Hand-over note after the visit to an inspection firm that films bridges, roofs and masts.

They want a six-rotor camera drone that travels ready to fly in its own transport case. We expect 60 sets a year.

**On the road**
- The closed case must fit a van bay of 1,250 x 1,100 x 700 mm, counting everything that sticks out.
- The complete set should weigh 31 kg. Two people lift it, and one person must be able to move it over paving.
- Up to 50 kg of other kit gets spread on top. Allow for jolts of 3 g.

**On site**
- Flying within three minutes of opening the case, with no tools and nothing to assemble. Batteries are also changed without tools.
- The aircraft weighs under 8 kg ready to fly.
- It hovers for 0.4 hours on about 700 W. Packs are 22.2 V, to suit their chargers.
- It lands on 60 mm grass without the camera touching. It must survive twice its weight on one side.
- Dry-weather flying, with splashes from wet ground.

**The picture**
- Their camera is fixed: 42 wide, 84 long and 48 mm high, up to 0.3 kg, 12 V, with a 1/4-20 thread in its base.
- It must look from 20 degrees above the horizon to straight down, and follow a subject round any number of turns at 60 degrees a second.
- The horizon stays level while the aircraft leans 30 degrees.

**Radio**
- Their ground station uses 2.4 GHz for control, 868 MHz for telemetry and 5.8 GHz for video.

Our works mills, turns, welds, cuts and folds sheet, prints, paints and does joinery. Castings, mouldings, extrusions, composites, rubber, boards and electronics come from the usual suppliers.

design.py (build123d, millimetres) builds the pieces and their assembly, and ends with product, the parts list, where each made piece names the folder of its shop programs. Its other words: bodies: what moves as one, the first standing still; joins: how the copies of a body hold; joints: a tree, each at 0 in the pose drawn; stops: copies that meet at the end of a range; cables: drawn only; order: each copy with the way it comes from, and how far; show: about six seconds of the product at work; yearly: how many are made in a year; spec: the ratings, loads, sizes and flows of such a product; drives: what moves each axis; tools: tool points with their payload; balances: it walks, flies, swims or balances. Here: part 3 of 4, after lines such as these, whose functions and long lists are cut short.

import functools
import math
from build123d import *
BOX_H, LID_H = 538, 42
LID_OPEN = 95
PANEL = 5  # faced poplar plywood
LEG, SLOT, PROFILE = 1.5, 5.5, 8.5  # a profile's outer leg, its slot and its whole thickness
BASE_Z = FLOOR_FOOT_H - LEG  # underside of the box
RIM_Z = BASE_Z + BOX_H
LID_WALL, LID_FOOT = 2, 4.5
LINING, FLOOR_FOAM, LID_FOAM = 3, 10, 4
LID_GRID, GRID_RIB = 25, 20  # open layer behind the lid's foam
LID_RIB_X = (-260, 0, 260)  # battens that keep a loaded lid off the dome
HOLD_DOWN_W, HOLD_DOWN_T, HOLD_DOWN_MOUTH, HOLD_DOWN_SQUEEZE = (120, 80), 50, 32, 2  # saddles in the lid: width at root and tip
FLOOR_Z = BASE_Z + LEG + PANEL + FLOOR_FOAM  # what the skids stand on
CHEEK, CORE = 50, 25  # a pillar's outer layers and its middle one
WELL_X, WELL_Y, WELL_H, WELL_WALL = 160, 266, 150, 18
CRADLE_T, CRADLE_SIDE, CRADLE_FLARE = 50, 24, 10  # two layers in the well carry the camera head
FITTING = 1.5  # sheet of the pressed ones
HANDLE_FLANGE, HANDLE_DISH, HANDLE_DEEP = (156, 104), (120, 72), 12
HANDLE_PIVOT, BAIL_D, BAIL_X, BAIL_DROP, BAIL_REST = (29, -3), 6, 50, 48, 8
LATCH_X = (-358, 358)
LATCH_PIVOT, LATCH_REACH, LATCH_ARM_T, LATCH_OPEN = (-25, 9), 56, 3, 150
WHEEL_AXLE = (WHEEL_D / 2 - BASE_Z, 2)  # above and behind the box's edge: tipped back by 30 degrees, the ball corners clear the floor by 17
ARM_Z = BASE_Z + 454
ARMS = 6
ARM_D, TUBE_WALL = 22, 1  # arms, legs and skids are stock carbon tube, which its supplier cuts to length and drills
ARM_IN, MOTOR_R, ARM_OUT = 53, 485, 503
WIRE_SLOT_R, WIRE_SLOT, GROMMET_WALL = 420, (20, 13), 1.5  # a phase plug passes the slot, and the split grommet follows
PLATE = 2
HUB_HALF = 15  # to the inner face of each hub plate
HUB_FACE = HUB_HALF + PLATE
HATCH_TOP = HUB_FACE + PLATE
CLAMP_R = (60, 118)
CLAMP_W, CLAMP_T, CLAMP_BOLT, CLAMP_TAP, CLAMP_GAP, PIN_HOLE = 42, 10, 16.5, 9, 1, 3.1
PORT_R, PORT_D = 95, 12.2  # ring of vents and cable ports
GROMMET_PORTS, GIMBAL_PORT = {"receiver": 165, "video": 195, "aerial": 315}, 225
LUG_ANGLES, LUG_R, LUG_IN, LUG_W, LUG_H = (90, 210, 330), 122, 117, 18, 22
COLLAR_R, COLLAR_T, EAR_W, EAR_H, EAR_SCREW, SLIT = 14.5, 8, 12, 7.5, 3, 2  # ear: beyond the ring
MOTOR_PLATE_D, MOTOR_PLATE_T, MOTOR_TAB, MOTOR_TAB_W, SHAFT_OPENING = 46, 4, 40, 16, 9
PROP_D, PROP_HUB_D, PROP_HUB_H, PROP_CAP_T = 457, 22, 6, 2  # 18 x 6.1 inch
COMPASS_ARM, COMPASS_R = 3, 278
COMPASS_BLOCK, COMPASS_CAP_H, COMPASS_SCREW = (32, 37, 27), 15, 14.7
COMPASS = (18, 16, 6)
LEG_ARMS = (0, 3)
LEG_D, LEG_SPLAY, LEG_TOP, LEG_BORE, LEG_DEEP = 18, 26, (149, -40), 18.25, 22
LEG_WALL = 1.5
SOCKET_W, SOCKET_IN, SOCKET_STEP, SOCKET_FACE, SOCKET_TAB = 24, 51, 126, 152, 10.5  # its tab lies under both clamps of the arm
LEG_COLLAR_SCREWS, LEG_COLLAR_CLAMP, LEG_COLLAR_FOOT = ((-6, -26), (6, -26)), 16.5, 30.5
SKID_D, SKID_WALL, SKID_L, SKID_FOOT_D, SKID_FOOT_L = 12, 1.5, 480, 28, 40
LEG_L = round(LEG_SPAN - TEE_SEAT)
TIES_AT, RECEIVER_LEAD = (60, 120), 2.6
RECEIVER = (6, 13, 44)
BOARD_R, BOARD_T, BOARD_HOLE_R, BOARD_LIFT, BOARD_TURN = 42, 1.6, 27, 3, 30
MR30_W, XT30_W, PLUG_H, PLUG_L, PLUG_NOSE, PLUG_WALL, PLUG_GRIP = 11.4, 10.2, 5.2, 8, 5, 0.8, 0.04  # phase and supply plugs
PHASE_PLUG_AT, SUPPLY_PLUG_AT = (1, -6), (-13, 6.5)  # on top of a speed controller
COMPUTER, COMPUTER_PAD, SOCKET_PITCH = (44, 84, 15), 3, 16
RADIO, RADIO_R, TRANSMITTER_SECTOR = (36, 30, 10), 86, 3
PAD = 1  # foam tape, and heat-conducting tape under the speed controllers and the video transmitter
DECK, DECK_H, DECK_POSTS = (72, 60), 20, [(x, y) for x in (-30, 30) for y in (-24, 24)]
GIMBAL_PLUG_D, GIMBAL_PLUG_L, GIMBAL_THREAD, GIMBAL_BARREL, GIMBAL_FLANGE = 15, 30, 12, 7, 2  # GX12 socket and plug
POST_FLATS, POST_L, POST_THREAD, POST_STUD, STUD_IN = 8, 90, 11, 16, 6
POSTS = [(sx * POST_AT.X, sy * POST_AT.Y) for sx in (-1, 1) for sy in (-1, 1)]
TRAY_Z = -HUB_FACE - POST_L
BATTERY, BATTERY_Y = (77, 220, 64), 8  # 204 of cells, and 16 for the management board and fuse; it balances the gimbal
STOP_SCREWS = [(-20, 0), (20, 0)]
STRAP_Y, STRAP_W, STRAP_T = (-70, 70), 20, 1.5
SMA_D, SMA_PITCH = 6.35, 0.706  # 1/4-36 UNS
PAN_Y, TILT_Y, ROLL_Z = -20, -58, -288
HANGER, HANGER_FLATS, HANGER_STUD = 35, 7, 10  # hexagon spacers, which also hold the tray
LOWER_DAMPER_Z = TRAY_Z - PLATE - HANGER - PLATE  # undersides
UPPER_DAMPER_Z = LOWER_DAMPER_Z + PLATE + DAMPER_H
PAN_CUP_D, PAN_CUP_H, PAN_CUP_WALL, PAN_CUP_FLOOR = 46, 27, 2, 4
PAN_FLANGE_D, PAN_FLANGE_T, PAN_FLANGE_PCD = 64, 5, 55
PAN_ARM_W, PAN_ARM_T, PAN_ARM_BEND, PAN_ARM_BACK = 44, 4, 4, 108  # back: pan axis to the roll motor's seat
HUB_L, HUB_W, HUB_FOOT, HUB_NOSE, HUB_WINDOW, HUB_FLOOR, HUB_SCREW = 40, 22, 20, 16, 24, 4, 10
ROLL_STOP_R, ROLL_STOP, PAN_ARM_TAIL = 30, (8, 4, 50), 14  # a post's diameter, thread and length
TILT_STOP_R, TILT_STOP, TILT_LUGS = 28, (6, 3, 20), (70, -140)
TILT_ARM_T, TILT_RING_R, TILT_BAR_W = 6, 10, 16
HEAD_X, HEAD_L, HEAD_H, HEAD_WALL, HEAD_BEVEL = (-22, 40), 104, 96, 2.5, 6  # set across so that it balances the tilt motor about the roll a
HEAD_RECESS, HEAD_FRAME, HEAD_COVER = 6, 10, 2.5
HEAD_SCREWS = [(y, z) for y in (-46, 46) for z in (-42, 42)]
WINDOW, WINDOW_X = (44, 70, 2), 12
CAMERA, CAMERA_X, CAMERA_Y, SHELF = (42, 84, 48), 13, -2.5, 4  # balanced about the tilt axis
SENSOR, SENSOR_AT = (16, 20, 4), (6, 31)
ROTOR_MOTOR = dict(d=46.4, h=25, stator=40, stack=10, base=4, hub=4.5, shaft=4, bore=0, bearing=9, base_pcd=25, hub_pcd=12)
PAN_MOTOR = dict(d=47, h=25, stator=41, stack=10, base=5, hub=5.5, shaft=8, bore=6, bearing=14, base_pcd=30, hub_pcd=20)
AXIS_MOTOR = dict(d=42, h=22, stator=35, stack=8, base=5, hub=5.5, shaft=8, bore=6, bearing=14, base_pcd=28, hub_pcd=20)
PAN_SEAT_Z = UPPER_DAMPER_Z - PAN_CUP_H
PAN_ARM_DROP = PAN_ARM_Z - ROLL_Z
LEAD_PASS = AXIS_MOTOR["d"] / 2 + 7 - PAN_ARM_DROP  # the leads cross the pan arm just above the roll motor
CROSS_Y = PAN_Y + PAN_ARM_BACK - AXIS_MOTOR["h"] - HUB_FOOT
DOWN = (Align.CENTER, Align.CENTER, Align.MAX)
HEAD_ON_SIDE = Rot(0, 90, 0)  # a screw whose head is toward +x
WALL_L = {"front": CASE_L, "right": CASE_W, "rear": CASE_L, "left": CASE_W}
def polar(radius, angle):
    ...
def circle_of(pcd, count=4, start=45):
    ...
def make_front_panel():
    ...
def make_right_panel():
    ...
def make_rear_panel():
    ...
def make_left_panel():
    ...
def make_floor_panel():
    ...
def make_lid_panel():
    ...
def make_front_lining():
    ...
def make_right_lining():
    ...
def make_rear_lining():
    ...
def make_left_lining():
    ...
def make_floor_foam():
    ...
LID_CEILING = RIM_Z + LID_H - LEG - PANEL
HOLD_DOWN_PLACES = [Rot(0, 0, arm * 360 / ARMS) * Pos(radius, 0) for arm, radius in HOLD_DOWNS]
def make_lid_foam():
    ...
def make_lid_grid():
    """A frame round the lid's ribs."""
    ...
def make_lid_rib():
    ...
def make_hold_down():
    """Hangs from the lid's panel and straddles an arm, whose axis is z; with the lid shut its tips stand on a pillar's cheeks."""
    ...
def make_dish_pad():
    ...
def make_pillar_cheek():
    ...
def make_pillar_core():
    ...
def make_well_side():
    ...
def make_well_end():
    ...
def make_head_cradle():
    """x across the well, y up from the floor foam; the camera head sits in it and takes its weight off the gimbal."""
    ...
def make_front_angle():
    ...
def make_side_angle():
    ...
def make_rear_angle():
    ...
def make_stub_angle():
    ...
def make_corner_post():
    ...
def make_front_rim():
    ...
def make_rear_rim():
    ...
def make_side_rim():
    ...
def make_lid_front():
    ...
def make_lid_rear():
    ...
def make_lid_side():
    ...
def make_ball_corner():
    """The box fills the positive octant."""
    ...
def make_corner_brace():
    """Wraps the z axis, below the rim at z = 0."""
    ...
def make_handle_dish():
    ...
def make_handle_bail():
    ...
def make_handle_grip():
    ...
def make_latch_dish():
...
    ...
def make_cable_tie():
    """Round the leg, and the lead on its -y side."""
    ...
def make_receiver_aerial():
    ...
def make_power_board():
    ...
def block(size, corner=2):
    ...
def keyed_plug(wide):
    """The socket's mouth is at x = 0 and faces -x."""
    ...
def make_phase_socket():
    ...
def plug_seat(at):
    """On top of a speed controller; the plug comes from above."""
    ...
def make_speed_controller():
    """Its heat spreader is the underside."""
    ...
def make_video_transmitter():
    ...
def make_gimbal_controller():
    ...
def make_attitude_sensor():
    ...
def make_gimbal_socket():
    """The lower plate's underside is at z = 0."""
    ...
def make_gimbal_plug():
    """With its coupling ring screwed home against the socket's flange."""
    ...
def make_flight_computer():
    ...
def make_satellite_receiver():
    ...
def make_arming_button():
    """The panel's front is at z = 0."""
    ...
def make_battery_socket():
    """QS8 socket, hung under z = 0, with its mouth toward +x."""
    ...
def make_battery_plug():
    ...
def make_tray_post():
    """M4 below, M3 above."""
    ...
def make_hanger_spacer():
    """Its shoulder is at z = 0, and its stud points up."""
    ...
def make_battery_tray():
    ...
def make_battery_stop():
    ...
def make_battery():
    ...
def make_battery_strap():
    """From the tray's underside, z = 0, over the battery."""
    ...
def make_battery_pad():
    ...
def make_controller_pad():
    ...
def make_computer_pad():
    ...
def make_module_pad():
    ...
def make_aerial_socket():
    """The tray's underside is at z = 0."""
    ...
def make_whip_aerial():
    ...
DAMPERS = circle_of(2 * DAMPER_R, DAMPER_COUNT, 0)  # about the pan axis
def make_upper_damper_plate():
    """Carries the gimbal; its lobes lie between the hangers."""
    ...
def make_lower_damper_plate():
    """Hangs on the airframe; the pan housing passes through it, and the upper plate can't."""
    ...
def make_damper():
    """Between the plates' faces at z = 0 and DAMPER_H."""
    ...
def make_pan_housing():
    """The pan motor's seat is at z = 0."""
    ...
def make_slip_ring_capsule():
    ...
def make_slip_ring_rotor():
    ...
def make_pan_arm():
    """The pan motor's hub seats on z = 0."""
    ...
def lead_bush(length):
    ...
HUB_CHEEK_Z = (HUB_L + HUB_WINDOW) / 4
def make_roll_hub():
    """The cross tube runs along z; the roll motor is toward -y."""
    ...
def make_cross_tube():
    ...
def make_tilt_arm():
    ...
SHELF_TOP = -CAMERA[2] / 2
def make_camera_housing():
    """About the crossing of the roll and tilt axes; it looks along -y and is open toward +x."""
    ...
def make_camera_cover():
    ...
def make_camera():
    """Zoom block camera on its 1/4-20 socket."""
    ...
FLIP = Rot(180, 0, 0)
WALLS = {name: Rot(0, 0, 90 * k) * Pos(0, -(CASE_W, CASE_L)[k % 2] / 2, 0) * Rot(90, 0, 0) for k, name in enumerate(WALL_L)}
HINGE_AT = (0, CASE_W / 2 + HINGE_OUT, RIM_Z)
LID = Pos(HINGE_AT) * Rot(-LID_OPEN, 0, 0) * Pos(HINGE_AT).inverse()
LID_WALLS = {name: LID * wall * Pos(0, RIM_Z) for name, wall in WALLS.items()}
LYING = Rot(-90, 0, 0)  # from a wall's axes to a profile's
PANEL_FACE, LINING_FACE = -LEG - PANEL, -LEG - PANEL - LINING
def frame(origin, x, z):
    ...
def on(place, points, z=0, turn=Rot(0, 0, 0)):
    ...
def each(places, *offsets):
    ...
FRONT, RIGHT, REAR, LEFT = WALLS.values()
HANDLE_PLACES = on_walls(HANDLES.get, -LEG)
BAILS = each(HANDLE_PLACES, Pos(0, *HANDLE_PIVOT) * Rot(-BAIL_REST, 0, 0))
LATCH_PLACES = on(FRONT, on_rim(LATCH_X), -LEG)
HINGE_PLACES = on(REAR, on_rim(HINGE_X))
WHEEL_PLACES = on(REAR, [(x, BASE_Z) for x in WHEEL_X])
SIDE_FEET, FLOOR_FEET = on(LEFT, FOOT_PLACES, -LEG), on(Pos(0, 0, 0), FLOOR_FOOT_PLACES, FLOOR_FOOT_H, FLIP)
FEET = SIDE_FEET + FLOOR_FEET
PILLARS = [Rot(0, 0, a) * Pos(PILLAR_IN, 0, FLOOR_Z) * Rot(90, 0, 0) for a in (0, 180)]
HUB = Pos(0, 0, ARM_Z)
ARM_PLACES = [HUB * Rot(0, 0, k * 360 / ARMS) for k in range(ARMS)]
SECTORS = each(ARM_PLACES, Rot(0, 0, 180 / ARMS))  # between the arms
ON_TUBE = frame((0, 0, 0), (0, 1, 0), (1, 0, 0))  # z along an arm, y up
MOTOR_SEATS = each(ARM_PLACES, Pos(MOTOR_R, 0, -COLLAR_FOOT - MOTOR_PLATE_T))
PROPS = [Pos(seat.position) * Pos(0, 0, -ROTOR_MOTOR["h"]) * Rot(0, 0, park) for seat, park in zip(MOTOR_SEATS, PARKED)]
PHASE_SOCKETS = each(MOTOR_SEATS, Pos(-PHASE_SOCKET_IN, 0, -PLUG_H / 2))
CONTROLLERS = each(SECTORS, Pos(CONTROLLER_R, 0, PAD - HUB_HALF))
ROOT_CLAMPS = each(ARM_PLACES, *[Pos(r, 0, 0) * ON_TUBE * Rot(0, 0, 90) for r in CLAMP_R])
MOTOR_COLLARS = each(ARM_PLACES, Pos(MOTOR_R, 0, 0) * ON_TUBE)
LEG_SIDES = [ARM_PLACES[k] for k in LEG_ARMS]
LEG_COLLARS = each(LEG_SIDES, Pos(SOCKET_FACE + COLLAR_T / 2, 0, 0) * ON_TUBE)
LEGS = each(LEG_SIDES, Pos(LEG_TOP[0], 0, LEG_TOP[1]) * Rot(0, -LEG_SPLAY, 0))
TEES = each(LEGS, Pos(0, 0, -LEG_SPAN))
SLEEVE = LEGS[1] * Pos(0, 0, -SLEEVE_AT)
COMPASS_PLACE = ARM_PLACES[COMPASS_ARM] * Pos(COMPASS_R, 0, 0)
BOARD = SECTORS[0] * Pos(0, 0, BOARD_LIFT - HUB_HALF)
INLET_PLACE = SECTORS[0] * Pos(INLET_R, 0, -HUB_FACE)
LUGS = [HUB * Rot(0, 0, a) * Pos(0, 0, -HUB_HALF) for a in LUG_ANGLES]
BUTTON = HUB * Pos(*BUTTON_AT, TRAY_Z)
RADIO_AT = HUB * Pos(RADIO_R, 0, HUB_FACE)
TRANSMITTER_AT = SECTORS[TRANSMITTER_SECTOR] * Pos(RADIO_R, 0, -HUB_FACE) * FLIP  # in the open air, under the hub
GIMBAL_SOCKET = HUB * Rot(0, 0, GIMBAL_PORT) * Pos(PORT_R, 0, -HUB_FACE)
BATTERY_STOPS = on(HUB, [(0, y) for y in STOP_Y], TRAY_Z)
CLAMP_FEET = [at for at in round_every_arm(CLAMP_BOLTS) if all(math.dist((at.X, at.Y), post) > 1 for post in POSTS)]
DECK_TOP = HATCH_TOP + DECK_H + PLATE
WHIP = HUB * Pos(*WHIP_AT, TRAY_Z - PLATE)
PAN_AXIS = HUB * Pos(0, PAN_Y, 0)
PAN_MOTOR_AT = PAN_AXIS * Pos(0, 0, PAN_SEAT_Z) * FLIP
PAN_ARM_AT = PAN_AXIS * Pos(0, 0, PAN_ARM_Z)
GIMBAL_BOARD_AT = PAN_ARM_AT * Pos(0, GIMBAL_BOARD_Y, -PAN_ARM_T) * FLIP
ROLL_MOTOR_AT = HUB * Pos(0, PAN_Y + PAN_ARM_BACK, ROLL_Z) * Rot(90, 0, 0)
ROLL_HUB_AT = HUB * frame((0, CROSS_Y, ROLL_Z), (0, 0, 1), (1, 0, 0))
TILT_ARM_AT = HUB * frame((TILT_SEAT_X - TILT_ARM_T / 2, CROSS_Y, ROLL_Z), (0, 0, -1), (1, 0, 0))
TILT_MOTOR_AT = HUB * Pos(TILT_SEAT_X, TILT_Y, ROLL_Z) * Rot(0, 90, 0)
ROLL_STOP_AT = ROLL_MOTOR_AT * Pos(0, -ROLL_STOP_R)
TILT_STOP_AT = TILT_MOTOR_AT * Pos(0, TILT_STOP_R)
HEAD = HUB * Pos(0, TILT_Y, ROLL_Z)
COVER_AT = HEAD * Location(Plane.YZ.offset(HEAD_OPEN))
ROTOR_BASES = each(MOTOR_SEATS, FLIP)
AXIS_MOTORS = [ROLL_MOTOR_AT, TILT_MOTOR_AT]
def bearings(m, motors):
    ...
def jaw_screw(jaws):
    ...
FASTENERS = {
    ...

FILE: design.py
    "gimbal": ("Screw M4x10", on(HUB, POSTS, LOWER_DAMPER_Z, FLIP)),
    "battery stops": ("Stop screw", [at for stop in BATTERY_STOPS for at in on(stop, STOP_SCREWS, -PLATE, FLIP)]),
    "clamps": ("Clamp bolt", each(ROOT_CLAMPS, Pos(HUB_FACE, CLAMP_BOLT, 0) * HEAD_ON_SIDE)),
    "clamp tops": ("Screw M3x8", each(ROOT_CLAMPS, Pos(HUB_FACE, -CLAMP_BOLT, 0) * HEAD_ON_SIDE)),
    "clamp feet": ("Screw M3x8", on(HUB, CLAMP_FEET, -HUB_FACE, FLIP)),
    "board": ("Screw M3x12", on(BOARD, BOARD_HOLES, BOARD_T)),
    "board nuts": ("Lock nut", on(SECTORS[0], BOARD_HOLES, -HUB_FACE, FLIP)),
    "inlet": ("Screw M3x8", on(SECTORS[0], INLET_SCREWS, -HUB_HALF)),
    "hatch": ("Screw M3x10", on(HUB, ARM_PINS, HATCH_TOP)),
    "deck feet": ("Screw M3x8", on(HUB, DECK_POSTS, HUB_FACE, FLIP)),
    "deck": ("Screw M3x8", on(HUB, DECK_POSTS, DECK_TOP)),
    "dome": ("Screw M3x8", each(LUGS, Pos(LUG_R, 0, -PLATE) * FLIP)),
    "motor plates": ("Countersunk screw", [at for seat in MOTOR_SEATS for at in on(seat, MOTOR_PLATE_SINKS, 0, FLIP)]),
    "motors": ("Screw M3x8", [at for seat in MOTOR_SEATS for at in on(seat, circle_of(ROTOR_MOTOR["base_pcd"]), MOTOR_PLATE_T)]),
    "motor collars": ("Cap screw M3x12", each(MOTOR_COLLARS, jaw_screw(MOTOR_JAWS))),
    "motor pins": ("Set screw M3x6", each(MOTOR_COLLARS, Pos(COLLAR_R, 0, 0) * HEAD_ON_SIDE)),
    "propellers": ("Screw M3x12", [at for prop in PROPS for at in on(prop, circle_of(ROTOR_MOTOR["hub_pcd"], 2, 90), -PROP_HUB_H - PROP_CAP_T, FLIP)]),
    "leg collars": ("Cap screw M3x20", each(LEG_COLLARS, jaw_screw(LEG_JAWS))),
    "leg tongues": ("Cap screw M3x16", [at for collar in LEG_COLLARS for at in on(collar, LEG_COLLAR_SCREWS, COLLAR_T / 2)]),
    "legs": ("Leg bolt", each(LEGS, Pos(0, -SOCKET_W / 2, -LEG_DEEP / 2) * Rot(90, 0, 0))),
    "leg nuts": ("Lock nut", each(LEGS, Pos(0, SOCKET_W / 2, -LEG_DEEP / 2) * Rot(-90, 0, 0))),
    "compass": ("Compass screw", on(COMPASS_PLACE, [(0, -COMPASS_SCREW), (0, COMPASS_SCREW)], -COMPASS_CAP_H, FLIP)),
    "pan flange": ("Screw M3x6", on(PAN_AXIS, circle_of(PAN_FLANGE_PCD, 4, 0), UPPER_DAMPER_Z + PLATE)),
    "pan base": ("Screw M3x8", on(PAN_AXIS, circle_of(PAN_MOTOR["base_pcd"]), PAN_SEAT_Z + PAN_CUP_FLOOR)),
    "pan hub": ("Screw M3x8", on(PAN_ARM_AT, circle_of(PAN_MOTOR["hub_pcd"]), -PAN_ARM_T, FLIP)),
    "roll base": ("Screw M3x8", on(ROLL_MOTOR_AT, circle_of(AXIS_MOTOR["base_pcd"]), -PAN_ARM_T, FLIP)),
    "roll hub": ("Screw M3x8", on(ROLL_MOTOR_AT, circle_of(AXIS_MOTOR["hub_pcd"]), AXIS_MOTOR["h"] + HUB_FLOOR)),
    "cross tube": ("Cap screw M3x20", each([ROLL_HUB_AT], *[Pos(HUB_W / 2, HUB_SCREW, side * HUB_CHEEK_Z) * HEAD_ON_SIDE for side in (-1, 1)])),
    "tilt arm": ("Cap screw M3x12", [TILT_ARM_AT * jaw_screw(TILT_JAWS)]),
    "tilt pin": ("Set screw M3x6", [TILT_ARM_AT * Pos(TILT_RING_R, 0, 0) * HEAD_ON_SIDE]),
    "tilt base": ("Screw M3x10", on(TILT_MOTOR_AT, circle_of(AXIS_MOTOR["base_pcd"]), -TILT_ARM_T, FLIP)),
    "roll stop": ("Screw M4x10", [ROLL_STOP_AT * Pos(0, 0, -PAN_ARM_T) * FLIP]),
    "tilt stop": ("Screw M3x12", [TILT_STOP_AT * Pos(0, 0, -TILT_ARM_T) * FLIP]),
    "tilt hub": ("Screw M3x6", on(TILT_MOTOR_AT, circle_of(AXIS_MOTOR["hub_pcd"]), AXIS_MOTOR["h"] + HEAD_WALL)),
    "cover": ("Cover screw", on(COVER_AT, HEAD_SCREWS, HEAD_COVER)),
}

PLACES = {
    "Floor panel": [Pos(0, 0, BASE_Z + LEG)],
    "Front panel": [FRONT * Pos(0, 0, PANEL_FACE)],
    "Right panel": [RIGHT * Pos(0, 0, PANEL_FACE)],
    "Rear panel": [REAR * Pos(0, 0, PANEL_FACE)],
    "Left panel": [LEFT * Pos(0, 0, PANEL_FACE)],
    "Front angle": [FRONT * Pos(0, BASE_Z) * LYING],
    "Side angle": each([RIGHT, LEFT], Pos(0, BASE_Z) * LYING),
    "Rear angle": [REAR * Pos(0, BASE_Z) * LYING],
    "Stub angle": each([REAR * Pos(0, BASE_Z)], LYING, Rot(0, 180, 0)),
    "Corner post": [wall * frame((-WALL_L[name] / 2, 0, 0), (0, 1, 0), (0, 0, -1)) for name, wall in WALLS.items()],
    "Front rim": [FRONT * Pos(0, RIM_Z) * LYING],
    "Side rim": each([RIGHT, LEFT], Pos(0, RIM_Z) * LYING),
    "Rear rim": [REAR * Pos(0, RIM_Z) * LYING],
    "Front lining": [FRONT * Pos(0, 0, LINING_FACE)],
    "Right lining": [RIGHT * Pos(0, 0, LINING_FACE)],
    "Rear lining": [REAR * Pos(0, 0, LINING_FACE)],
    "Left lining": [LEFT * Pos(0, 0, LINING_FACE)],
    "Floor foam": [Pos(0, 0, FLOOR_Z - FLOOR_FOAM)],
    "Pillar cheek": each(PILLARS, Pos(0, 0, CORE / 2), Pos(0, 0, -CORE / 2 - CHEEK)),
    "Pillar core": each(PILLARS, Pos(0, 0, -CORE / 2)),
    "Well side": [Rot(0, 0, a) * Pos(0, WELL_WALL - WELL_X / 2, FLOOR_Z) * Rot(90, 0, 0) for a in (90, 270)],
    "Well end": [Rot(0, 0, a) * Pos(0, WELL_Y / 2, FLOOR_Z) * Rot(90, 0, 0) for a in (180, 0)],
    "Head cradle": [Pos(0, y, FLOOR_Z) * Rot(90, 0, 0) for y in (TILT_Y, TILT_Y + CRADLE_T)],
    "Ball corner": [wall * Pos(-WALL_L[name] / 2, BASE_Z) * LYING for name, wall in WALLS.items()]
    + [wall * frame((WALL_L[name] / 2, LID_H, 0), (-1, 0, 0), (0, -1, 0)) for name, wall in LID_WALLS.items()],
    "Corner brace": [wall * Pos(-WALL_L[name] / 2, RIM_Z) * LYING for name, wall in WALLS.items()],
    "Handle dish": HANDLE_PLACES,
    "Handle bail": BAILS,
    "Handle grip": BAILS,
    "Dish pad": each(HANDLE_PLACES, Pos(0, 0, -HANDLE_DEEP - PAD)),
    "Latch dish": LATCH_PLACES,
    "Latch arm": each(LATCH_PLACES, Pos(0, *LATCH_PIVOT) * Rot(LATCH_OPEN, 0, 0)),
    "Latch keeper": on(LID_WALLS["front"], [(x, 0) for x in LATCH_X]),
    "Hinge case leaf": HINGE_PLACES,
    "Hinge lid leaf": [LID * hinge for hinge in HINGE_PLACES],
    "Side foot": SIDE_FEET,
    "Floor foot": FLOOR_FEET,
    "Foot washer": each(FEET, Pos(0, 0, -PANEL) * FLIP),
    "Foot nut": each(FEET, Pos(0, 0, -PANEL - 1.6) * FLIP),
    "Wheel housing": WHEEL_PLACES,
    "Wheel": each(WHEEL_PLACES, Pos(0, *WHEEL_AXLE) * Rot(0, 90, 0)),
    "Lid panel": [LID * Pos(0, 0, LID_CEILING)],
    "Lid front": [LID_WALLS["front"] * LYING],
    "Lid side": each([LID_WALLS["right"], LID_WALLS["left"]], LYING),
    "Lid rear": [LID_WALLS["rear"] * LYING],
    "Lid grid": [LID * Pos(0, 0, LID_CEILING - LID_GRID)],
    "Lid rib": [LID * Pos(x, 0, LID_CEILING - LID_GRID / 2) * Rot(0, 0, 90) for x in LID_RIB_X],
    "Lid foam": [LID * Pos(0, 0, LID_CEILING - LID_GRID - LID_FOAM)],
    "Hold down": [LID * at * Pos(-HOLD_DOWN_T / 2, 0, ARM_Z) * ON_TUBE for at in HOLD_DOWN_PLACES],
    "Lower plate": [HUB * Pos(0, 0, -HUB_FACE)],
    "Upper plate": [HUB * Pos(0, 0, HUB_HALF)],
    "Hatch": [HUB * Pos(0, 0, HUB_FACE)],
    "Root clamp": ROOT_CLAMPS,
    "Arm tube": [arm for k, arm in enumerate(ARM_PLACES) if k != COMPASS_ARM],
    "Compass arm tube": [ARM_PLACES[COMPASS_ARM]],
    "Arm plug": each(ARM_PLACES, Pos(ARM_OUT, 0, 0) * ON_TUBE),
    "Arm grommet": each(ARM_PLACES, Pos(WIRE_SLOT_R, 0, 0)),
    "Port grommet": on(HUB, [polar(PORT_R, a) for a in GROMMET_PORTS.values()], -HUB_HALF),
    "Dome": [HUB],
    "Dome lug": LUGS,
    "Dome insert": each(LUGS, Pos(LUG_R, 0, 0) * FLIP),
    "Dome gasket": [HUB * Pos(0, 0, -HUB_HALF)],
    "Motor collar": MOTOR_COLLARS,
    "Motor plate": MOTOR_SEATS,
    "Phase socket": PHASE_SOCKETS,
    "Phase plug": PHASE_SOCKETS + each(CONTROLLERS, plug_seat(PHASE_PLUG_AT)),
    "Supply plug": each(CONTROLLERS, plug_seat(SUPPLY_PLUG_AT)),
    "Rotor motor base": ROTOR_BASES,
    "Rotor motor stator": ROTOR_BASES,
    "Rotor motor bearing": bearings(ROTOR_MOTOR, ROTOR_BASES),
    "Rotor motor bell": each(PROPS, Pos(0, 0, ROTOR_MOTOR["h"]) * Rot(0, 0, 45) * FLIP),
    "Propeller CCW": PROPS[0::2],
    "Propeller CW": PROPS[1::2],
    "Propeller cap": each(PROPS, Pos(0, 0, -PROP_HUB_H - PROP_CAP_T)),
    "Compass housing": [COMPASS_PLACE],
    "Compass cap": [COMPASS_PLACE],
    "Compass": [COMPASS_PLACE * Pos(0, 0, COMPASS_ROOF - COMPASS[2])],
    "Leg socket": each(LEG_SIDES, Rot(90, 0, 0)),
    "Leg collar": LEG_COLLARS,
    "Leg tube": each(LEGS, frame((0, 0, 0), (0, 0, -1), (0, 1, 0))),
    "Skid tee": TEES,
    "Skid": each(TEES, Rot(0, 0, 90)),
    "Skid foot": each(TEES, *[Rot(side * 90, 0, 0) * Pos(0, 0, SKID_L / 2) for side in (-1, 1)]),
    "Leg sleeve": [SLEEVE],
    "Control receiver": [SLEEVE * RECEIVER_AT],
    "Receiver aerial": [SLEEVE * AERIAL_AT],
    "Cable tie": [LEGS[1] * Pos(0, 0, -down) for down in TIES_AT],
    "Power board": [BOARD],
    "Board spacer": on(BOARD, BOARD_HOLES, -BOARD_LIFT),
    "Controller pad": each(CONTROLLERS, Pos(0, 0, -PAD)) + [TRANSMITTER_AT],
    "Speed controller": CONTROLLERS,
    "Computer pad": [HUB * Pos(0, 0, HATCH_TOP)],
    "Flight computer": [HUB * Pos(0, 0, HATCH_TOP + COMPUTER_PAD)],
    "Module pad": [RADIO_AT, HUB * Pos(0, 0, DECK_TOP), GIMBAL_BOARD_AT],
    "Telemetry radio": [RADIO_AT * Pos(0, 0, PAD)],
    "Video transmitter": [TRANSMITTER_AT * Pos(0, 0, PAD)],
    "Deck post": on(HUB, DECK_POSTS, HATCH_TOP),
    "Deck": [HUB * Pos(0, 0, DECK_TOP - PLATE)],
    "Satellite receiver": [HUB * Pos(0, 0, DECK_TOP + PAD)],
    "Arming button": [BUTTON],
    "Button nut": [BUTTON * Pos(0, 0, -PLATE) * FLIP],
    "Battery socket": [INLET_PLACE],
    "Battery plug": [INLET_PLACE],
    "Gimbal socket": [GIMBAL_SOCKET],
    "Gimbal socket nut": [GIMBAL_SOCKET * Pos(0, 0, PLATE)],
    "Gimbal plug": [GIMBAL_SOCKET],
    "Tray post": on(HUB, POSTS, TRAY_Z),
    "Battery tray": [HUB * Pos(0, 0, TRAY_Z - PLATE)],
    "Battery stop": BATTERY_STOPS,
    "Battery pad": [HUB * Pos(0, BATTERY_Y, TRAY_Z)],
    "Battery": [HUB * Pos(0, BATTERY_Y, TRAY_Z + PAD)],
    "Battery strap": on(HUB, [(0, y) for y in STRAP_Y], TRAY_Z - PLATE),
    "Aerial socket": [WHIP],
    "Aerial nut": [WHIP * Pos(0, 0, PLATE)],
    "Whip aerial": [WHIP],
    "Hanger spacer": on(HUB, POSTS, TRAY_Z - PLATE),
    "Upper damper plate": [PAN_AXIS * Pos(0, 0, UPPER_DAMPER_Z)],
    "Damper": on(PAN_AXIS, DAMPERS, LOWER_DAMPER_Z + PLATE),
    "Lower damper plate": [PAN_AXIS * Pos(0, 0, LOWER_DAMPER_Z)],
    "Pan housing": [PAN_AXIS * Pos(0, 0, PAN_SEAT_Z)],
    "Slip ring capsule": [PAN_AXIS * Pos(0, 0, PAN_SEAT_Z)],
    "Slip ring rotor": [PAN_AXIS * Pos(0, 0, PAN_SEAT_Z)],
    "Pan motor base": [PAN_MOTOR_AT],
    "Pan motor stator": [PAN_MOTOR_AT],
    "Pan motor bearing": bearings(PAN_MOTOR, [PAN_MOTOR_AT]),
    "Pan motor encoder": [PAN_MOTOR_AT * Pos(0, 0, PAN_MOTOR["base"])],
    "Pan motor bell": [PAN_MOTOR_AT],
    "Pan arm": [PAN_ARM_AT],
    "Gimbal controller": [GIMBAL_BOARD_AT * Pos(0, 0, PAD)],
    "Axis motor base": AXIS_MOTORS,
    "Axis motor stator": AXIS_MOTORS,
    "Axis motor bearing": bearings(AXIS_MOTOR, AXIS_MOTORS),
    "Axis motor encoder": each(AXIS_MOTORS, Pos(0, 0, AXIS_MOTOR["base"])),
    "Axis motor bell": AXIS_MOTORS,
    "Roll hub": [ROLL_HUB_AT],
    "Cross tube": [HUB * Pos(0, CROSS_Y, ROLL_Z)],
    "Tilt arm": [TILT_ARM_AT],
    "Roll stop": [ROLL_STOP_AT],
    "Tilt stop": [TILT_STOP_AT],
    "Lead bush": [PAN_ARM_AT * Pos(0, 0, -PAN_ARM_T) * FLIP, *[PAN_ARM_AT * Pos(0, PAN_ARM_BACK + PAN_ARM_T, z) * LYING for z in (LEAD_PASS, -PAN_ARM_DROP)],
                  ROLL_MOTOR_AT * Pos(0, 0, AXIS_MOTOR["h"] + HUB_FLOOR)],
    "Tilt bush": [TILT_MOTOR_AT * Pos(0, 0, -TILT_ARM_T) * FLIP],
    "Camera housing": [HEAD],
    "Camera cover": [COVER_AT],
    "Camera window": [HEAD * Pos(WINDOW_X, WINDOW[2] - HEAD_L / 2, 0) * Rot(90, 0, 0)],
    "Camera": [HEAD * Pos(CAMERA_X, CAMERA_Y, SHELF_TOP)],
    "Camera screw": [HEAD * Pos(CAMERA_X, CAMERA_Y, SHELF_TOP - SHELF) * FLIP],
    "Attitude sensor": [HEAD * Pos(*SENSOR_AT, HEAD_WALL - HEAD_H / 2)],
}
JOBS = {}  # the copies that do each job
for job, (piece, places) in FASTENERS.items():
    first = len(PLACES.setdefault(piece, []))
    PLACES[piece] += places
    JOBS[job] = [f"{piece}-{first + k + 1}" for k in range(len(places))]


def placed(name, shape):
    return [at * shape for at in PLACES[name]]


if __name__ == "__main__":
    assembly = Compound(children=[
        *placed("Floor panel", make_floor_panel()),  # Floor panel
        *placed("Front panel", make_front_panel()),  # Front panel
        *placed("Right panel", make_right_panel()),  # Right panel
        *placed("Rear panel", make_rear_panel()),  # Rear panel
        *placed("Left panel", make_left_panel()),  # Left panel
        *placed("Front angle", make_front_angle()),  # Front angle
        *placed("Side angle", make_side_angle()),  # Side angle
        *placed("Rear angle", make_rear_angle()),  # Rear angle
        *placed("Stub angle", make_stub_angle()),  # Stub angle
        *placed("Corner post", make_corner_post()),  # Corner post
        *placed("Front rim", make_front_rim()),  # Front rim
        *placed("Side rim", make_side_rim()),  # Side rim
        *placed("Rear rim", make_rear_rim()),  # Rear rim
        *placed("Front lining", make_front_lining()),  # Front lining
        *placed("Right lining", make_right_lining()),  # Right lining
        *placed("Rear lining", make_rear_lining()),  # Rear lining
        *placed("Left lining", make_left_lining()),  # Left lining
        *placed("Floor foam", make_floor_foam()),  # Floor foam
        *placed("Pillar cheek", make_pillar_cheek()),  # Pillar cheek
        *placed("Pillar core", make_pillar_core()),  # Pillar core
        *placed("Well side", make_well_side()),  # Well side
        *placed("Well end", make_well_end()),  # Well end
        *placed("Head cradle", make_head_cradle()),  # Head cradle
        *placed("Ball corner", make_ball_corner()),  # Ball corner
        *placed("Corner brace", make_corner_brace()),  # Corner brace
        *placed("Handle dish", make_handle_dish()),  # Handle dish

        *placed("Handle bail", make_handle_bail()),  # Handle bail
        *placed("Handle grip", make_handle_grip()),  # Handle grip
        *placed("Dish pad", make_dish_pad()),  # Dish pad
        *placed("Latch dish", make_latch_dish()),  # Latch dish
        *placed("Latch arm", make_latch_arm()),  # Latch arm
        *placed("Latch keeper", make_latch_keeper()),  # Latch keeper
        *placed("Hinge case leaf", make_hinge_case_leaf()),  # Hinge case leaf
        *placed("Hinge lid leaf", make_hinge_lid_leaf()),  # Hinge lid leaf
        *placed("Side foot", make_side_foot()),  # Side foot
        *placed("Floor foot", make_floor_foot()),  # Floor foot
        *placed("Foot washer", sleeve(12, 6.4, 1.6)),  # Foot washer
        *placed("Foot nut", nut(6, 10, 5.2, 7)),  # Foot nut
        *placed("Wheel housing", make_wheel_housing()),  # Wheel housing
        *placed("Wheel", make_wheel()),  # Wheel
        *placed("Lid panel", make_lid_panel()),  # Lid panel
        *placed("Lid front", make_lid_front()),  # Lid front
        *placed("Lid side", make_lid_side()),  # Lid side
        *placed("Lid rear", make_lid_rear()),  # Lid rear
        *placed("Lid grid", make_lid_grid()),  # Lid grid
        *placed("Lid rib", make_lid_rib()),  # Lid rib
        *placed("Lid foam", make_lid_foam()),  # Lid foam
        *placed("Hold down", make_hold_down()),  # Hold down
        *placed("Lower plate", make_lower_plate()),  # Lower plate
        *placed("Upper plate", make_upper_plate()),  # Upper plate
        *placed("Hatch", make_hatch()),  # Hatch
        *placed("Root clamp", make_root_clamp()),  # Root clamp
        *placed("Arm tube", make_arm_tube()),  # Arm tube
        *placed("Compass arm tube", make_compass_arm_tube()),  # Compass arm tube
        *placed("Arm plug", make_arm_plug()),  # Arm plug
        *placed("Arm grommet", make_arm_grommet()),  # Arm grommet
        *placed("Port grommet", make_port_grommet()),  # Port grommet
        *placed("Dome", make_dome()),  # Dome
        *placed("Dome lug", make_dome_lug()),  # Dome lug
        *placed("Dome insert", sleeve(4, 3, 6, DOWN)),  # Dome insert
        *placed("Dome gasket", make_dome_gasket()),  # Dome gasket
        *placed("Motor collar", make_motor_collar()),  # Motor collar
        *placed("Motor plate", make_motor_plate()),  # Motor plate
        *placed("Phase socket", make_phase_socket()),  # Phase socket
        *placed("Phase plug", keyed_plug(MR30_W)),  # Phase plug
        *placed("Supply plug", keyed_plug(XT30_W)),  # Supply plug
        *placed("Rotor motor base", motor_base(ROTOR_MOTOR)),  # Rotor motor base
        *placed("Rotor motor stator", motor_stator(ROTOR_MOTOR)),  # Rotor motor stator
        *placed("Rotor motor bearing", motor_bearing(ROTOR_MOTOR)),  # Rotor motor bearing
        *placed("Rotor motor bell", motor_bell(ROTOR_MOTOR)),  # Rotor motor bell
        *placed("Propeller CCW", propeller(1)),  # Propeller CCW
        *placed("Propeller CW", propeller(-1)),  # Propeller CW
        *placed("Propeller cap", make_propeller_cap()),  # Propeller cap
        *placed("Compass housing", make_compass_housing()),  # Compass housing
        *placed("Compass cap", make_compass_cap()),  # Compass cap
        *placed("Compass", block(COMPASS)),  # Compass
        *placed("Leg socket", make_leg_socket()),  # Leg socket
        *placed("Leg collar", make_leg_collar()),  # Leg collar
        *placed("Leg tube", make_leg_tube()),  # Leg tube
        *placed("Skid tee", make_skid_tee()),  # Skid tee
        *placed("Skid", make_skid()),  # Skid
        *placed("Skid foot", make_skid_foot()),  # Skid foot
        *placed("Leg sleeve", make_leg_sleeve()),  # Leg sleeve
        *placed("Control receiver", block(RECEIVER, 1)),  # Control receiver
        *placed("Receiver aerial", make_receiver_aerial()),  # Receiver aerial
        *placed("Cable tie", make_cable_tie()),  # Cable tie
        *placed("Power board", make_power_board()),  # Power board
        *placed("Board spacer", sleeve(6, 3.2, BOARD_LIFT)),  # Board spacer
        *placed("Controller pad", make_controller_pad()),  # Controller pad
        *placed("Speed controller", make_speed_controller()),  # Speed controller
        *placed("Computer pad", make_computer_pad()),  # Computer pad
        *placed("Flight computer", make_flight_computer()),  # Flight computer
        *placed("Module pad", make_module_pad()),  # Module pad
        *placed("Telemetry radio", block(RADIO)),  # Telemetry radio
        *placed("Video transmitter", make_video_transmitter()),  # Video transmitter
        *placed("Deck post", sleeve(6, 3, DECK_H)),  # Deck post
        *placed("Deck", make_deck()),  # Deck
        *placed("Satellite receiver", make_satellite_receiver()),  # Satellite receiver
        *placed("Arming button", make_arming_button()),  # Arming button
        *placed("Button nut", nut(12, 14, 3)),  # Button nut
        *placed("Battery socket", make_battery_socket()),  # Battery socket
        *placed("Battery plug", make_battery_plug()),  # Battery plug
        *placed("Gimbal socket", make_gimbal_socket()),  # Gimbal socket
        *placed("Gimbal socket nut", nut(GIMBAL_THREAD, 14, 3)),  # Gimbal socket nut
        *placed("Gimbal plug", make_gimbal_plug()),  # Gimbal plug
        *placed("Tray post", make_tray_post()),  # Tray post
        *placed("Battery tray", make_battery_tray()),  # Battery tray
        *placed("Battery stop", make_battery_stop()),  # Battery stop
        *placed("Battery pad", make_battery_pad()),  # Battery pad
        *placed("Battery", make_battery()),  # Battery
        *placed("Battery strap", make_battery_strap()),  # Battery strap
        *placed("Aerial socket", make_aerial_socket()),  # Aerial socket
        *placed("Aerial nut", nut(SMA_D, 8, 2)),  # Aerial nut
        *placed("Whip aerial", make_whip_aerial()),  # Whip aerial
        *placed("Hanger spacer", make_hanger_spacer()),  # Hanger spacer
        *placed("Upper damper plate", make_upper_damper_plate()),  # Upper damper plate
        *placed("Damper", make_damper()),  # Damper
        *placed("Lower damper plate", make_lower_damper_plate()),  # Lower damper plate
        *placed("Pan housing", make_pan_housing()),  # Pan housing
        *placed("Slip ring capsule", make_slip_ring_capsule()),  # Slip ring capsule
        *placed("Slip ring rotor", make_slip_ring_rotor()),  # Slip ring rotor
        *placed("Pan motor base", motor_base(PAN_MOTOR)),  # Pan motor base
        *placed("Pan motor stator", motor_stator(PAN_MOTOR)),  # Pan motor stator
        *placed("Pan motor bearing", motor_bearing(PAN_MOTOR)),  # Pan motor bearing
        *placed("Pan motor encoder", make_motor_encoder()),  # Pan motor encoder
        *placed("Pan motor bell", motor_bell(PAN_MOTOR)),  # Pan motor bell
        *placed("Pan arm", make_pan_arm()),  # Pan arm
        *placed("Gimbal controller", make_gimbal_controller()),  # Gimbal controller
        *placed("Axis motor base", motor_base(AXIS_MOTOR)),  # Axis motor base
        *placed("Axis motor stator", motor_stator(AXIS_MOTOR)),  # Axis motor stator
        *placed("Axis motor bearing", motor_bearing(AXIS_MOTOR)),  # Axis motor bearing
        *placed("Axis motor encoder", make_motor_encoder()),  # Axis motor encoder
        *placed("Axis motor bell", motor_bell(AXIS_MOTOR)),  # Axis motor bell
        *placed("Roll hub", make_roll_hub()),  # Roll hub
        *placed("Cross tube", make_cross_tube()),  # Cross tube
        *placed("Tilt arm", make_tilt_arm()),  # Tilt arm
        *placed("Roll stop", sleeve(*ROLL_STOP)),  # Roll stop
        *placed("Tilt stop", sleeve(*TILT_STOP)),  # Tilt stop
        *placed("Lead bush", lead_bush(PAN_ARM_T)),  # Lead bush
        *placed("Tilt bush", lead_bush(TILT_ARM_T)),  # Tilt bush
        *placed("Camera housing", make_camera_housing()),  # Camera housing
        *placed("Camera cover", make_camera_cover()),  # Camera cover
        *placed("Camera window", block(WINDOW, 1)),  # Camera window
        *placed("Camera", make_camera()),  # Camera
        *placed("Camera screw", socket_screw(6.35, 9.5, 11, 3.4, 4, button=True)),  # Camera screw
        *placed("Attitude sensor", make_attitude_sensor()),  # Attitude sensor
        *placed("Panel rivet", make_panel_rivet()),  # Panel rivet
        *placed("Profile rivet", blind_rivet(FITTING + PROFILE)),  # Profile rivet
        *placed("Post rivet", blind_rivet(PROFILE)),  # Post rivet
        *placed("Lid rivet", blind_rivet(FITTING + LID_WALL)),  # Lid rivet
        *placed("Foot screw", button_screw(6, 25)),  # Foot screw
        *placed("Screw M4x10", button_screw(4, 10)),  # Screw M4x10
        *placed("Clamp bolt", cap_screw(25)),  # Clamp bolt
        *placed("Lock nut", nut(3, 5.5, 2.4, 4)),  # Lock nut
        *placed("Screw M3x12", button_screw(3, 12)),  # Screw M3x12
        *placed("Screw M3x8", button_screw(3, 8)),  # Screw M3x8
        *placed("Screw M3x6", button_screw(3, 6)),  # Screw M3x6
        *placed("Countersunk screw", make_countersunk_screw()),  # Countersunk screw
        *placed("Cap screw M3x12", cap_screw(12)),  # Cap screw M3x12
        *placed("Cap screw M3x16", cap_screw(16)),  # Cap screw M3x16
        *placed("Leg bolt", cap_screw(30)),  # Leg bolt
        *placed("Compass screw", tapping_screw(2.9, 25)),  # Compass screw
        *placed("Cap screw M3x20", cap_screw(20)),  # Cap screw M3x20
        *placed("Screw M3x10", button_screw(3, 10)),  # Screw M3x10
        *placed("Cover screw", tapping_screw(2.2, 9.5)),  # Cover screw
        *placed("Stop screw", tapping_screw(2.9, 9.5)),  # Stop screw
        *placed("Post stud", set_screw(POST_STUD)),  # Post stud
        *placed("Set screw M3x6", set_screw(6)),  # Set screw M3x6
    ])


# =====================================================================================
# The product
# =====================================================================================
def copies(piece, *numbers):
    return [f"{piece}-{n}" for n in numbers or range(1, len(PLACES[piece]) + 1)]


def every(*pieces):
    return [copy for piece in pieces for copy in copies(piece)]


def where(copy):
    piece, _, number = copy.rpartition("-")
    return PLACES[piece][int(number) - 1]


def spot(place, point=(0, 0, 0)):
    return [round(v, 3) for v in (place * Pos(*point)).position]


def way(place, direction):
    return [round(v, 5) for v in ((place * Pos(*direction)).position - place.position).normalized()]


def made(material, finish, *names, **more):
    return {name: {"folder": name.lower().replace(" ", "_"), "material": material, "finish": finish, **more} for name in names}


def bought(name, material, finish, grams, **more):
    return {"bought": name, "material": material, "finish": finish, "grams": grams, **more}


def threads(d, points, z0, z1, male=False, pitch=None):
    return [{"male": male, "d": d, "pitch": pitch or {3: 0.5, 4: 0.7}[d], "from": [x, y, z0], "to": [x, y, z1]} for x, y in points]


def motor_pieces(prefix, name, m, grams):
    pieces = {
        f"{prefix} motor base": bought(name, "aluminium 7075", "#6f7468 anodised", 0.15 * grams, threads=threads(3, circle_of(m["base_pcd"]), 0, m["base"])),
        f"{prefix} motor stator": bought(name, "copper on silicon steel", "copper", 0.41 * grams),
        f"{prefix} motor bearing": bought(name, "bearing steel", "steel", 0.01 * grams),
        f"{prefix} motor bell": bought(name, "aluminium and steel", "black anodised", 0.42 * grams, threads=threads(3, circle_of(m["hub_pcd"]), m["h"], m["h"] - m["hub"])),
    }
    return pieces | ({f"{prefix} motor encoder": bought(name, "glass-epoxy board", "green", 0.5)} if m["bore"] else {})


def carbon_tube(d, wall, length):
    grams = CARBON_DENSITY * math.pi * (d - wall) * wall * length / 1000
    return bought(f"roll-wrapped carbon tube {d} x {wall}, cut to {length}", "carbon composite", CARBON, round(grams))


def black(standard):
    return {"bought": standard, "finish": "blackened steel"}


GREY, FOAM, CARBON, BLACK, PALE = "#9d9891 paint", "#33363f foam", "#1d1e22 plastic", "black anodised", "#cfdcc4 paint"
CARBON_DENSITY = 1.55  # g/cm3
HANDLE = "recessed sprung case handle 156 x 104, 50 kg"
LATCH = "recessed butterfly case latch 90 x 88"
HINGE = "strut case hinge 70 with a 2 N m click stop at 95 degrees"
WHEEL = "recessed edge castor 75 x 24, 40 kg"
SLIP_RING = "capsule slip ring 12.5 mm, 12 ways, 2 A"
WHIP_NAME = "hinged whip aerial 868 MHz with SMA bulkhead"
GIMBAL_SOCKET_NAME = "GX12 panel socket with nut, seven poles, 3 A"
BUTTON_NAME = "sealed momentary push button 12 mm, 5 V 2 A"
PIECES = {
    **made("poplar plywood", GREY, "Floor panel", "Front panel", "Right panel", "Rear panel", "Left panel", "Lid panel"),
    **made("aluminium 6063-T6", "aluminium", "Front angle", "Side angle", "Rear angle", "Stub angle", "Corner post",
           "Front rim", "Side rim", "Rear rim", "Lid front", "Lid side", "Lid rear"),
    **made("foam", "#191b24 foam", "Front lining", "Right lining", "Rear lining", "Left lining", "Dish pad", "Dome gasket"),
    **made("foam", FOAM, "Floor foam", "Pillar cheek", "Pillar core", "Well side", "Well end", "Head cradle", "Computer pad", "Module pad", "Battery pad"),
    **made("foam", "#4e566b foam", "Lid foam", "Lid grid", "Hold down"),
    **made("spruce", "spruce", "Lid rib"),
    **made("phenolic laminate", "#1d1e22 plastic", "Hatch", "Deck"),
    **made("aluminium 6061-T6", BLACK, "Lower plate", "Upper plate", "Battery tray", "Upper damper plate", "Lower damper plate"),
    **made("aluminium 6061-T6", BLACK, "Root clamp", "Leg socket", "Tray post", "Pan housing", "Propeller cap"),
    **made("aluminium 6061-T6", "#55585a anodised", "Motor collar", "Leg collar"),
    **made("aluminium 6061-T6", "#6f7468 anodised", "Motor plate", "Tilt arm"),
    **made("aluminium 6061-T6", "aluminium", "Roll hub", "Cross tube"),
    **made("aluminium 5052-H32", "#55585a anodised", "Pan arm"),
    **made("ABS", "#e4ecee plastic", "Dome"),
    **made("PA12", "black plastic", "Dome lug", "Compass housing", "Compass cap", "Skid tee", "Leg sleeve", "Battery stop"),
    **made("PA12", PALE, "Camera housing", "Camera cover"),
    **made("FR4", "green", "Power board"),
    "Ball corner": bought("case ball corner 41, six holes", "steel", "chrome", 45),
    "Corner brace": bought("case corner brace 30 x 40, four holes", "steel", "zinc steel", 24),
    "Handle dish": bought(HANDLE, "steel", "zinc steel", 210),
    "Handle bail": bought(HANDLE, "steel", "zinc steel", 65),
    "Handle grip": bought(HANDLE, "PVC", "black plastic", 30),
    "Latch dish": bought(LATCH, "steel", "zinc steel", 105),
    "Latch arm": bought(LATCH, "steel", "zinc steel", 55),
    "Latch keeper": bought("keeper plate 56 x 30 for butterfly latch", "steel", "zinc steel", 24),
    "Hinge case leaf": bought(HINGE, "steel", "zinc steel", 70),
    "Hinge lid leaf": bought(HINGE, "steel", "zinc steel", 36),
    "Side foot": bought("tapered rubber case foot 40 x 28 for an M6 screw", "rubber", "black rubber", 28),
    "Floor foot": bought("tapered rubber case foot 40 x 25 for an M6 screw", "rubber", "black rubber", 25),
    "Wheel housing": bought(WHEEL, "PA6-GF30", "black plastic", 125),
    "Wheel": bought(WHEEL, "polyurethane", "black plastic", 100),
    **{f"{place} rivet": bought(f"dome head blind rivet 4 x {length}", "aluminium AlMg3.5", "aluminium", 0.075 * length, set=True)
       for place, length in (("Lid", 8), ("Post", 12), ("Profile", 14))},
    "Panel rivet": bought("load-spreading tri-fold blind rivet 4 x 18, for wood", "aluminium AlMg3.5", "aluminium", 0.8, set=True),
    "Foot screw": {"bought": "ISO7380 M6x25"},
    "Foot washer": {"bought": "ISO7089 M6"},
    "Foot nut": {"bought": "ISO7040 M6"},
    **{f"Screw {size}": black(f"ISO7380 {size}") for size in ("M3x6", "M3x8", "M3x10", "M3x12", "M4x10")},
    **{f"Cap screw {size}": black(f"ISO4762 {size}") for size in ("M3x12", "M3x16", "M3x20")},
    "Clamp bolt": black("ISO4762 M3x25"),
    "Post stud": black("ISO4026 M3x16"),
    "Set screw M3x6": black("ISO4026 M3x6"),
    "Stop screw": {"bought": "TAPPING 2.9x9.5"},
    "Leg bolt": black("ISO4762 M3x30"),
    "Countersunk screw": black("ISO10642 M3x12"),
    "Compass screw": {"bought": "TAPPING 2.9x25", "material": "stainless steel 304", "finish": "stainless steel"},  # not magnetic
    "Cover screw": {"bought": "TAPPING 2.2x9.5"},
    "Lock nut": {"bought": "ISO10511 M3"},
    "Dome insert": {"bought": "INSERT M3x6"},
    "Camera screw": bought("camera screw 1/4-20 x 3/8", "stainless steel", "steel", 4, threads=threads(6.35, [(0, 0)], 0, -9.5, True, 1.27)),
    "Board spacer": bought("round spacer M3 x 3, bore 3.2, outside 6, nylon", "PA6", "white plastic", 0.07),
    "Hanger spacer": bought("aluminium hexagon spacer M4 x 35, male and female, 7 across flats", "aluminium", BLACK, 4,
                            threads=threads(4, [(0, 0)], 0, HANGER_STUD, True) + threads(4, [(0, 0)], -HANGER, POST_THREAD - HANGER)),
    **{name: bought(f"aluminium round spacer M{thread} x {long}, threaded, outside {outside}", "aluminium", BLACK, grams, threads=threads(thread, [(0, 0)], 0, long))
       for name, (outside, thread, long), grams in (("Deck post", (6, 3, DECK_H), 1.2), ("Tilt stop", TILT_STOP, 1.2), ("Roll stop", ROLL_STOP, 5.4))},
    **{name: carbon_tube(ARM_D, TUBE_WALL, ARM_OUT - ARM_IN) for name in ("Arm tube", "Compass arm tube")},
    "Leg tube": carbon_tube(LEG_D, LEG_WALL, LEG_L),
    "Skid": carbon_tube(SKID_D, SKID_WALL, SKID_L),
    "Arm plug": bought("rubber end plug for tube dia. 22 x 1", "rubber", "black rubber", 2),
    "Arm grommet": bought("split oval rubber grommet for a 20 x 13 slot, 1 mm panel", "rubber", "black rubber", 0.7, flexible=True),
    "Port grommet": bought("rubber grommet for a 12 mm hole, 12 x 8, 2 mm panel", "rubber", "black rubber", 0.95, flexible=True),
    "Cable tie": bought("nylon cable tie 2.5 x 100, trimmed", "PA6", "black plastic", 0.2, flexible=True),
    "Lead bush": bought("flanged nylon bush for an 8 mm hole, 6 x 4", "PA6", "black plastic", 0.12),
    "Tilt bush": bought("flanged nylon bush for an 8 mm hole, 6 x 6", "PA6", "black plastic", 0.17),
    "Skid foot": bought("foam rubber landing cap 28 x 40 for tube dia. 12", "foam", "black rubber", 4),
    "Damper": bought("silicone ball damper 17 x 16 for 8 mm holes, 0.5 kg", "silicone", "black rubber", 2.5),
    "Battery strap": bought("hook-and-loop battery strap 20 x 350", "webbing", "black fabric", 7, flexible=True),
    **motor_pieces("Rotor", "brushless multirotor motor, stator 40 x 10, 370 KV, 25 V 22 A", ROTOR_MOTOR, 118),
    **motor_pieces("Pan", "brushless gimbal motor 4110, 12 V 1.5 A, hollow shaft, magnetic encoder", PAN_MOTOR, 130),
    **motor_pieces("Axis", "brushless gimbal motor 3508, 12 V 1 A, hollow shaft, magnetic encoder", AXIS_MOTOR, 90),
    "Propeller CCW": bought("carbon propeller 18 x 6.1 inch, anticlockwise", "carbon composite", "#3a3c46 plastic", 32),
    "Propeller CW": bought("carbon propeller 18 x 6.1 inch, clockwise", "carbon composite", "#3a3c46 plastic", 32),
    "Phase socket": bought("MR30 three-pole socket, 15 A, 30 A peak", "PA6", "black plastic", 1.3),
    "Phase plug": bought("MR30 three-pole plug, 15 A, 30 A peak", "PA6", "black plastic", 1.3),
    "Supply plug": bought("XT30 two-pole plug, 15 A, 30 A peak", "PA6", "yellow plastic", 1),
    "Speed controller": bought("brushless speed controller 25 V 40 A with current limit, XT30 and MR30 sockets", "aluminium on glass-epoxy board", "#a0281e anodised", 26),
    "Controller pad": bought("heat-conducting adhesive pad 36 x 23 x 1", "filled acrylic", "grey plastic", 1.4),
    "Flight computer": bought("flight computer with gyroscopes, accelerometers and barometer, 5 V 2.5 W", "ABS", "#2b2d31 plastic", 45),
    "Satellite receiver": bought("GNSS receiver with patch antenna, 5 V 0.5 W", "ABS", "black plastic", 24),
    "Telemetry radio": bought("telemetry radio 868 MHz, 5 V 1 W", "aluminium", "aluminium", 15),
    "Video transmitter": bought("video transmitter 5.8 GHz with built-in antenna, 12 V 3 W", "aluminium", "#28467a anodised", 20),
    "Control receiver": bought("control receiver 2.4 GHz, 5 V 0.3 W", "glass-epoxy board", "black plastic", 6),
    "Receiver aerial": bought("sleeved dipole aerial 2.4 GHz", "PVC", "black plastic", 2),
    "Compass": bought("compass module, 5 V 0.05 W", "glass-epoxy board", "green", 3),
    "Aerial socket": bought(WHIP_NAME, "brass", "gold", 6, threads=threads(SMA_D, [(0, 0)], 9, 0, True, SMA_PITCH)),
    "Aerial nut": bought("SMA bulkhead nut 1/4-36", "brass", "gold", 0.4, threads=threads(SMA_D, [(0, 0)], 0, 2, False, SMA_PITCH)),
    "Whip aerial": bought(WHIP_NAME, "TPE", "black plastic", 16),
    "Arming button": bought(BUTTON_NAME, "aluminium", BLACK, 5, threads=threads(12, [(0, 0)], 0, -12, True, 0.75)),
    "Button nut": bought(BUTTON_NAME, "nickel brass", "nickel", 1.1, threads=threads(12, [(0, 0)], 0, 3, False, 0.75)),
    "Battery": bought("lithium polymer battery pack 6S 22.2 V 17 Ah 15C, with protection board, 150 A fuse, thermistor and balance socket", "lithium polymer", "#202226 plastic", 2230),
    "Battery socket": bought("QS8 panel socket, 150 A", "PA6", "black plastic", 22, threads=threads(3, INLET_EYES, 0, -6)),
    "Battery plug": bought("QS8-S anti-spark plug, 150 A", "PA6", "black plastic", 22),
    "Gimbal socket": bought(GIMBAL_SOCKET_NAME, "zinc", "nickel", 5, threads=threads(GIMBAL_THREAD, [(0, 0)], GIMBAL_BARREL, 0, True, 1)
                            + threads(GIMBAL_THREAD, [(0, 0)], -GIMBAL_FLANGE, -GIMBAL_FLANGE - GIMBAL_BARREL, True, 1)),
    "Gimbal socket nut": bought(GIMBAL_SOCKET_NAME, "zinc", "nickel", 1.1, threads=threads(GIMBAL_THREAD, [(0, 0)], 0, 3, False, 1)),
    "Gimbal plug": bought("GX12 keyed cable plug, seven poles, 3 A", "zinc", "nickel", 10, threads=threads(GIMBAL_THREAD, [(0, 0)], -GIMBAL_FLANGE, -GIMBAL_FLANGE - GIMBAL_BARREL, False, 1)),
    "Slip ring capsule": bought(SLIP_RING, "ABS", "black plastic", 6),
    "Slip ring rotor": bought(SLIP_RING, "brass", "gold", 2),
    "Gimbal controller": bought("three-axis brushless gimbal controller, 12 V 1.5 A an axis", "ABS", "black plastic", 16),
    "Attitude sensor": bought("gimbal attitude sensor, 5 V 0.05 W", "glass-epoxy board", "green", 2),
    "Camera": bought("zoom block camera 20x, 12 V 3 W", "aluminium", "black plastic", 210, threads=threads(6.35, [(0, 0)], 0, 6.5, False, 1.27)),
    "Camera window": bought("coated glass window 44 x 70 x 2", "glass", "#20242c glass", 15),
}

# ---- What moves as one
SIX = range(1, ARMS + 1)
WALL_NAMES = [name.capitalize() for name in WALLS]
ARM_TUBES = copies("Arm tube")[:COMPASS_ARM] + copies("Compass arm tube") + copies("Arm tube")[COMPASS_ARM:]
PROPELLERS = [f"Propeller {('CCW', 'CW')[k % 2]}-{k // 2 + 1}" for k in range(ARMS)]
LID_FRAME = every("Lid front", "Lid side", "Lid rear")


def share(job, n, count=ARMS):
    """The n-th of count equal shares of a job's screws."""
    size = len(JOBS[job]) // count
    return JOBS[job][size * (n - 1):size * n]


def fixed_part(prefix, n):
    parts = [f"{prefix} motor {part}" for part in ("base", "stator", "encoder") if f"{prefix} motor {part}" in PLACES]
    return [f"{part}-{n}" for part in parts] + copies(f"{prefix} motor bearing", 2 * n - 1, 2 * n)


def motor(prefix, n):
    return fixed_part(prefix, n) + [f"{prefix} motor bell-{n}"]


MOVING = {
    "lid": every("Lid panel", "Lid grid", "Lid rib", "Lid foam", "Hold down", "Latch keeper", "Hinge lid leaf") + LID_FRAME + copies("Ball corner", 5, 6, 7, 8) + JOBS["lid top"] + JOBS["lid sides"] + JOBS["lid hinges"],
    **{f"handle {n}": [f"Handle bail-{n}", f"Handle grip-{n}"] for n in SIX},
    **{f"latch {n}": [f"Latch arm-{n}"] for n in (1, 2)},
    **{f"wheel {n}": [f"Wheel-{n}"] for n in (1, 2)},
    **{f"rotor {n}": [f"Rotor motor bell-{n}", PROPELLERS[n - 1], f"Propeller cap-{n}", *share("propellers", n)] for n in SIX},
    "pan": every("Pan motor bell", "Slip ring rotor", "Pan arm", "Gimbal controller", "Roll stop") + ["Module pad-3", *copies("Lead bush", 1, 2, 3)] + fixed_part("Axis", 1) + JOBS["pan hub"] + JOBS["roll base"] + JOBS["roll stop"],
    "roll": ["Axis motor bell-1", "Lead bush-4"] + every("Roll hub", "Cross tube", "Tilt arm", "Tilt stop", "Tilt bush") + fixed_part("Axis", 2) + JOBS["roll hub"] + JOBS["cross tube"] + JOBS["tilt arm"] + JOBS["tilt pin"] + JOBS["tilt base"] + JOBS["tilt stop"],
    "tilt": ["Axis motor bell-2"] + every("Camera housing", "Camera cover", "Camera window", "Camera", "Camera screw", "Attitude sensor") + JOBS["tilt hub"] + JOBS["cover"],
}
IN_MOTION = {copy for group in MOVING.values() for copy in group}
CASE_PIECES = [*list(PLACES)[:list(PLACES).index("Lower plate")], "Panel rivet", "Profile rivet", "Post rivet", "Lid rivet", "Foot screw"]
BODIES = {
    "case": [copy for copy in every(*CASE_PIECES) if copy not in IN_MOTION],
    "airframe": [copy for copy in every(*[piece for piece in PLACES if piece not in CASE_PIECES]) if copy not in IN_MOTION],
    **MOVING,
}
LIFT, HOVER = 1500, 1150  # out of the case: clear of the swinging lid, and with the blades above the open one
LIFT_LEAN = 2  # toward the front, clear of the saddles in the open lid
OUT = {"lift": LIFT}


def hinge(name, parent, place, axis, **more):
    return {"name": name, "type": "hinge", "on": parent, "moves": name, "at": spot(place), "axis": way(place, axis), **more}


JOINTS = [
    {"name": "lift", "type": "slide", "on": "case", "moves": "airframe", "at": spot(HUB), "axis": way(Rot(LIFT_LEAN, 0, 0), (0, 0, 1)), "range": [0, LIFT], "loose": True},
    *[hinge(f"rotor {n}", "airframe", PROPS[n - 1], (0, 0, 1), after=OUT) for n in SIX],
    hinge("pan", "airframe", PAN_ARM_AT, (0, 0, 1), after=OUT),
    hinge("roll", "pan", ROLL_MOTOR_AT, (0, 0, 1), range=[-40, 40], after=OUT),
    hinge("tilt", "roll", HEAD, (1, 0, 0), range=[-50, 120], after=OUT),
    # all three hinges click in when the lid is open; on its way the hand leads it
    hinge("lid", "case", Pos(HINGE_AT), (1, 0, 0), range=[0, LID_OPEN], holds_by=["Hinge lid leaf-2", "Hinge case leaf-2"]),
    *[hinge(f"latch {n}", "case", where(f"Latch arm-{n}"), (-1, 0, 0), range=[0, LATCH_OPEN], after={"lid": LID_OPEN}, holds_by="hand") for n in (1, 2)],
    # a spring in the dish folds each handle back
    *[hinge(f"handle {n}", "case", where(f"Handle bail-{n}"), (-1, 0, 0), range=[0, 90 - BAIL_REST], holds_by="hand") for n in SIX],
    *[hinge(f"wheel {n}", "case", where(f"Wheel-{n}"), (0, 0, 1)) for n in (1, 2)],
]
STOPS = [
    {"joint": "lid", "at": 0, "between": ["Hinge lid leaf-2", "Hinge case leaf-2"]},
    {"joint": "lid", "at": LID_OPEN, "between": ["Lid front-1", "Front rim-1"]},
    *[{"joint": f"latch {n}", "at": at, "between": [f"Latch arm-{n}", f"{other}-{n}"]} for n in (1, 2) for at, other in ((0, "Latch dish"), (LATCH_OPEN, "Latch keeper"))],
    *[{"joint": f"handle {n}", "at": at, "between": [f"{part}-{n}", f"Handle dish-{n}"]} for n in SIX for at, part in ((0, "Handle grip"), (90 - BAIL_REST, "Handle bail"))],
]


def joined(how, firsts, seconds):
    """Pairs in turn; a single name pairs with all the others."""
    seconds = [seconds] * len(firsts) if isinstance(seconds, str) else seconds
    return [[a, b, how] for a, b in zip(firsts, seconds)]


WALL_PANELS = [f"{name} panel-1" for name in WALL_NAMES]
BASE_ANGLES = ["Front angle-1", "Side angle-1", "Rear angle-1", "Side angle-2", "Stub angle-1", "Stub angle-2"]
RIMS = ["Front rim-1", "Side rim-1", "Rear rim-1", "Side rim-2"]
JOINS = [
    *joined("glue", BASE_ANGLES, "Floor panel-1"),
    *joined("glue", BASE_ANGLES[:4], WALL_PANELS),
    *joined("glue", RIMS, WALL_PANELS),
    *joined("glue", [f"{name} lining-1" for name in WALL_NAMES], WALL_PANELS),
    *joined("glue", copies("Dish pad"), copies("Handle dish")),
    *joined("glue", LID_FRAME + every("Lid grid", "Lid rib", "Hold down"), "Lid panel-1"),
    *joined("glue", every("Lid grid", "Lid rib"), "Lid foam-1"),
    *joined("glue", every("Floor panel", "Pillar cheek", "Pillar core", "Well side", "Well end", "Head cradle"), "Floor foam-1"),
    *joined("glue", copies("Pillar cheek"), copies("Pillar core", 1, 1, 2, 2)),
    *joined("glue", copies("Well end", 1, 1, 2, 2), copies("Well side", 1, 2, 1, 2)),
    *joined("clamp", copies("Root clamp"), [tube_ for tube_ in ARM_TUBES for _ in CLAMP_R]),
    *joined("clamp", copies("Motor collar"), ARM_TUBES),
    *joined("clamp", copies("Leg collar"), [ARM_TUBES[k] for k in LEG_ARMS]),
    *joined("clamp", every("Compass housing", "Compass cap"), "Compass arm tube-1"),
    *joined("clamp", every("Roll hub", "Tilt arm"), "Cross tube-1"),
    *joined("press", copies("Arm plug"), ARM_TUBES),
    *joined("snap", copies("Arm grommet"), ARM_TUBES),
    *joined("snap", copies("Port grommet"), "Lower plate-1"),
    *joined("glue", copies("Dome lug"), "Dome-1"),
    *joined("press", copies("Dome insert"), copies("Dome lug")),  # knurled and melted in
    *joined("glue", every("Dome gasket", "Controller pad"), "Lower plate-1"),
    *joined("glue", every("Speed controller", "Video transmitter"), copies("Controller pad")),
    *joined("glue", copies("Phase socket"), copies("Motor plate")),
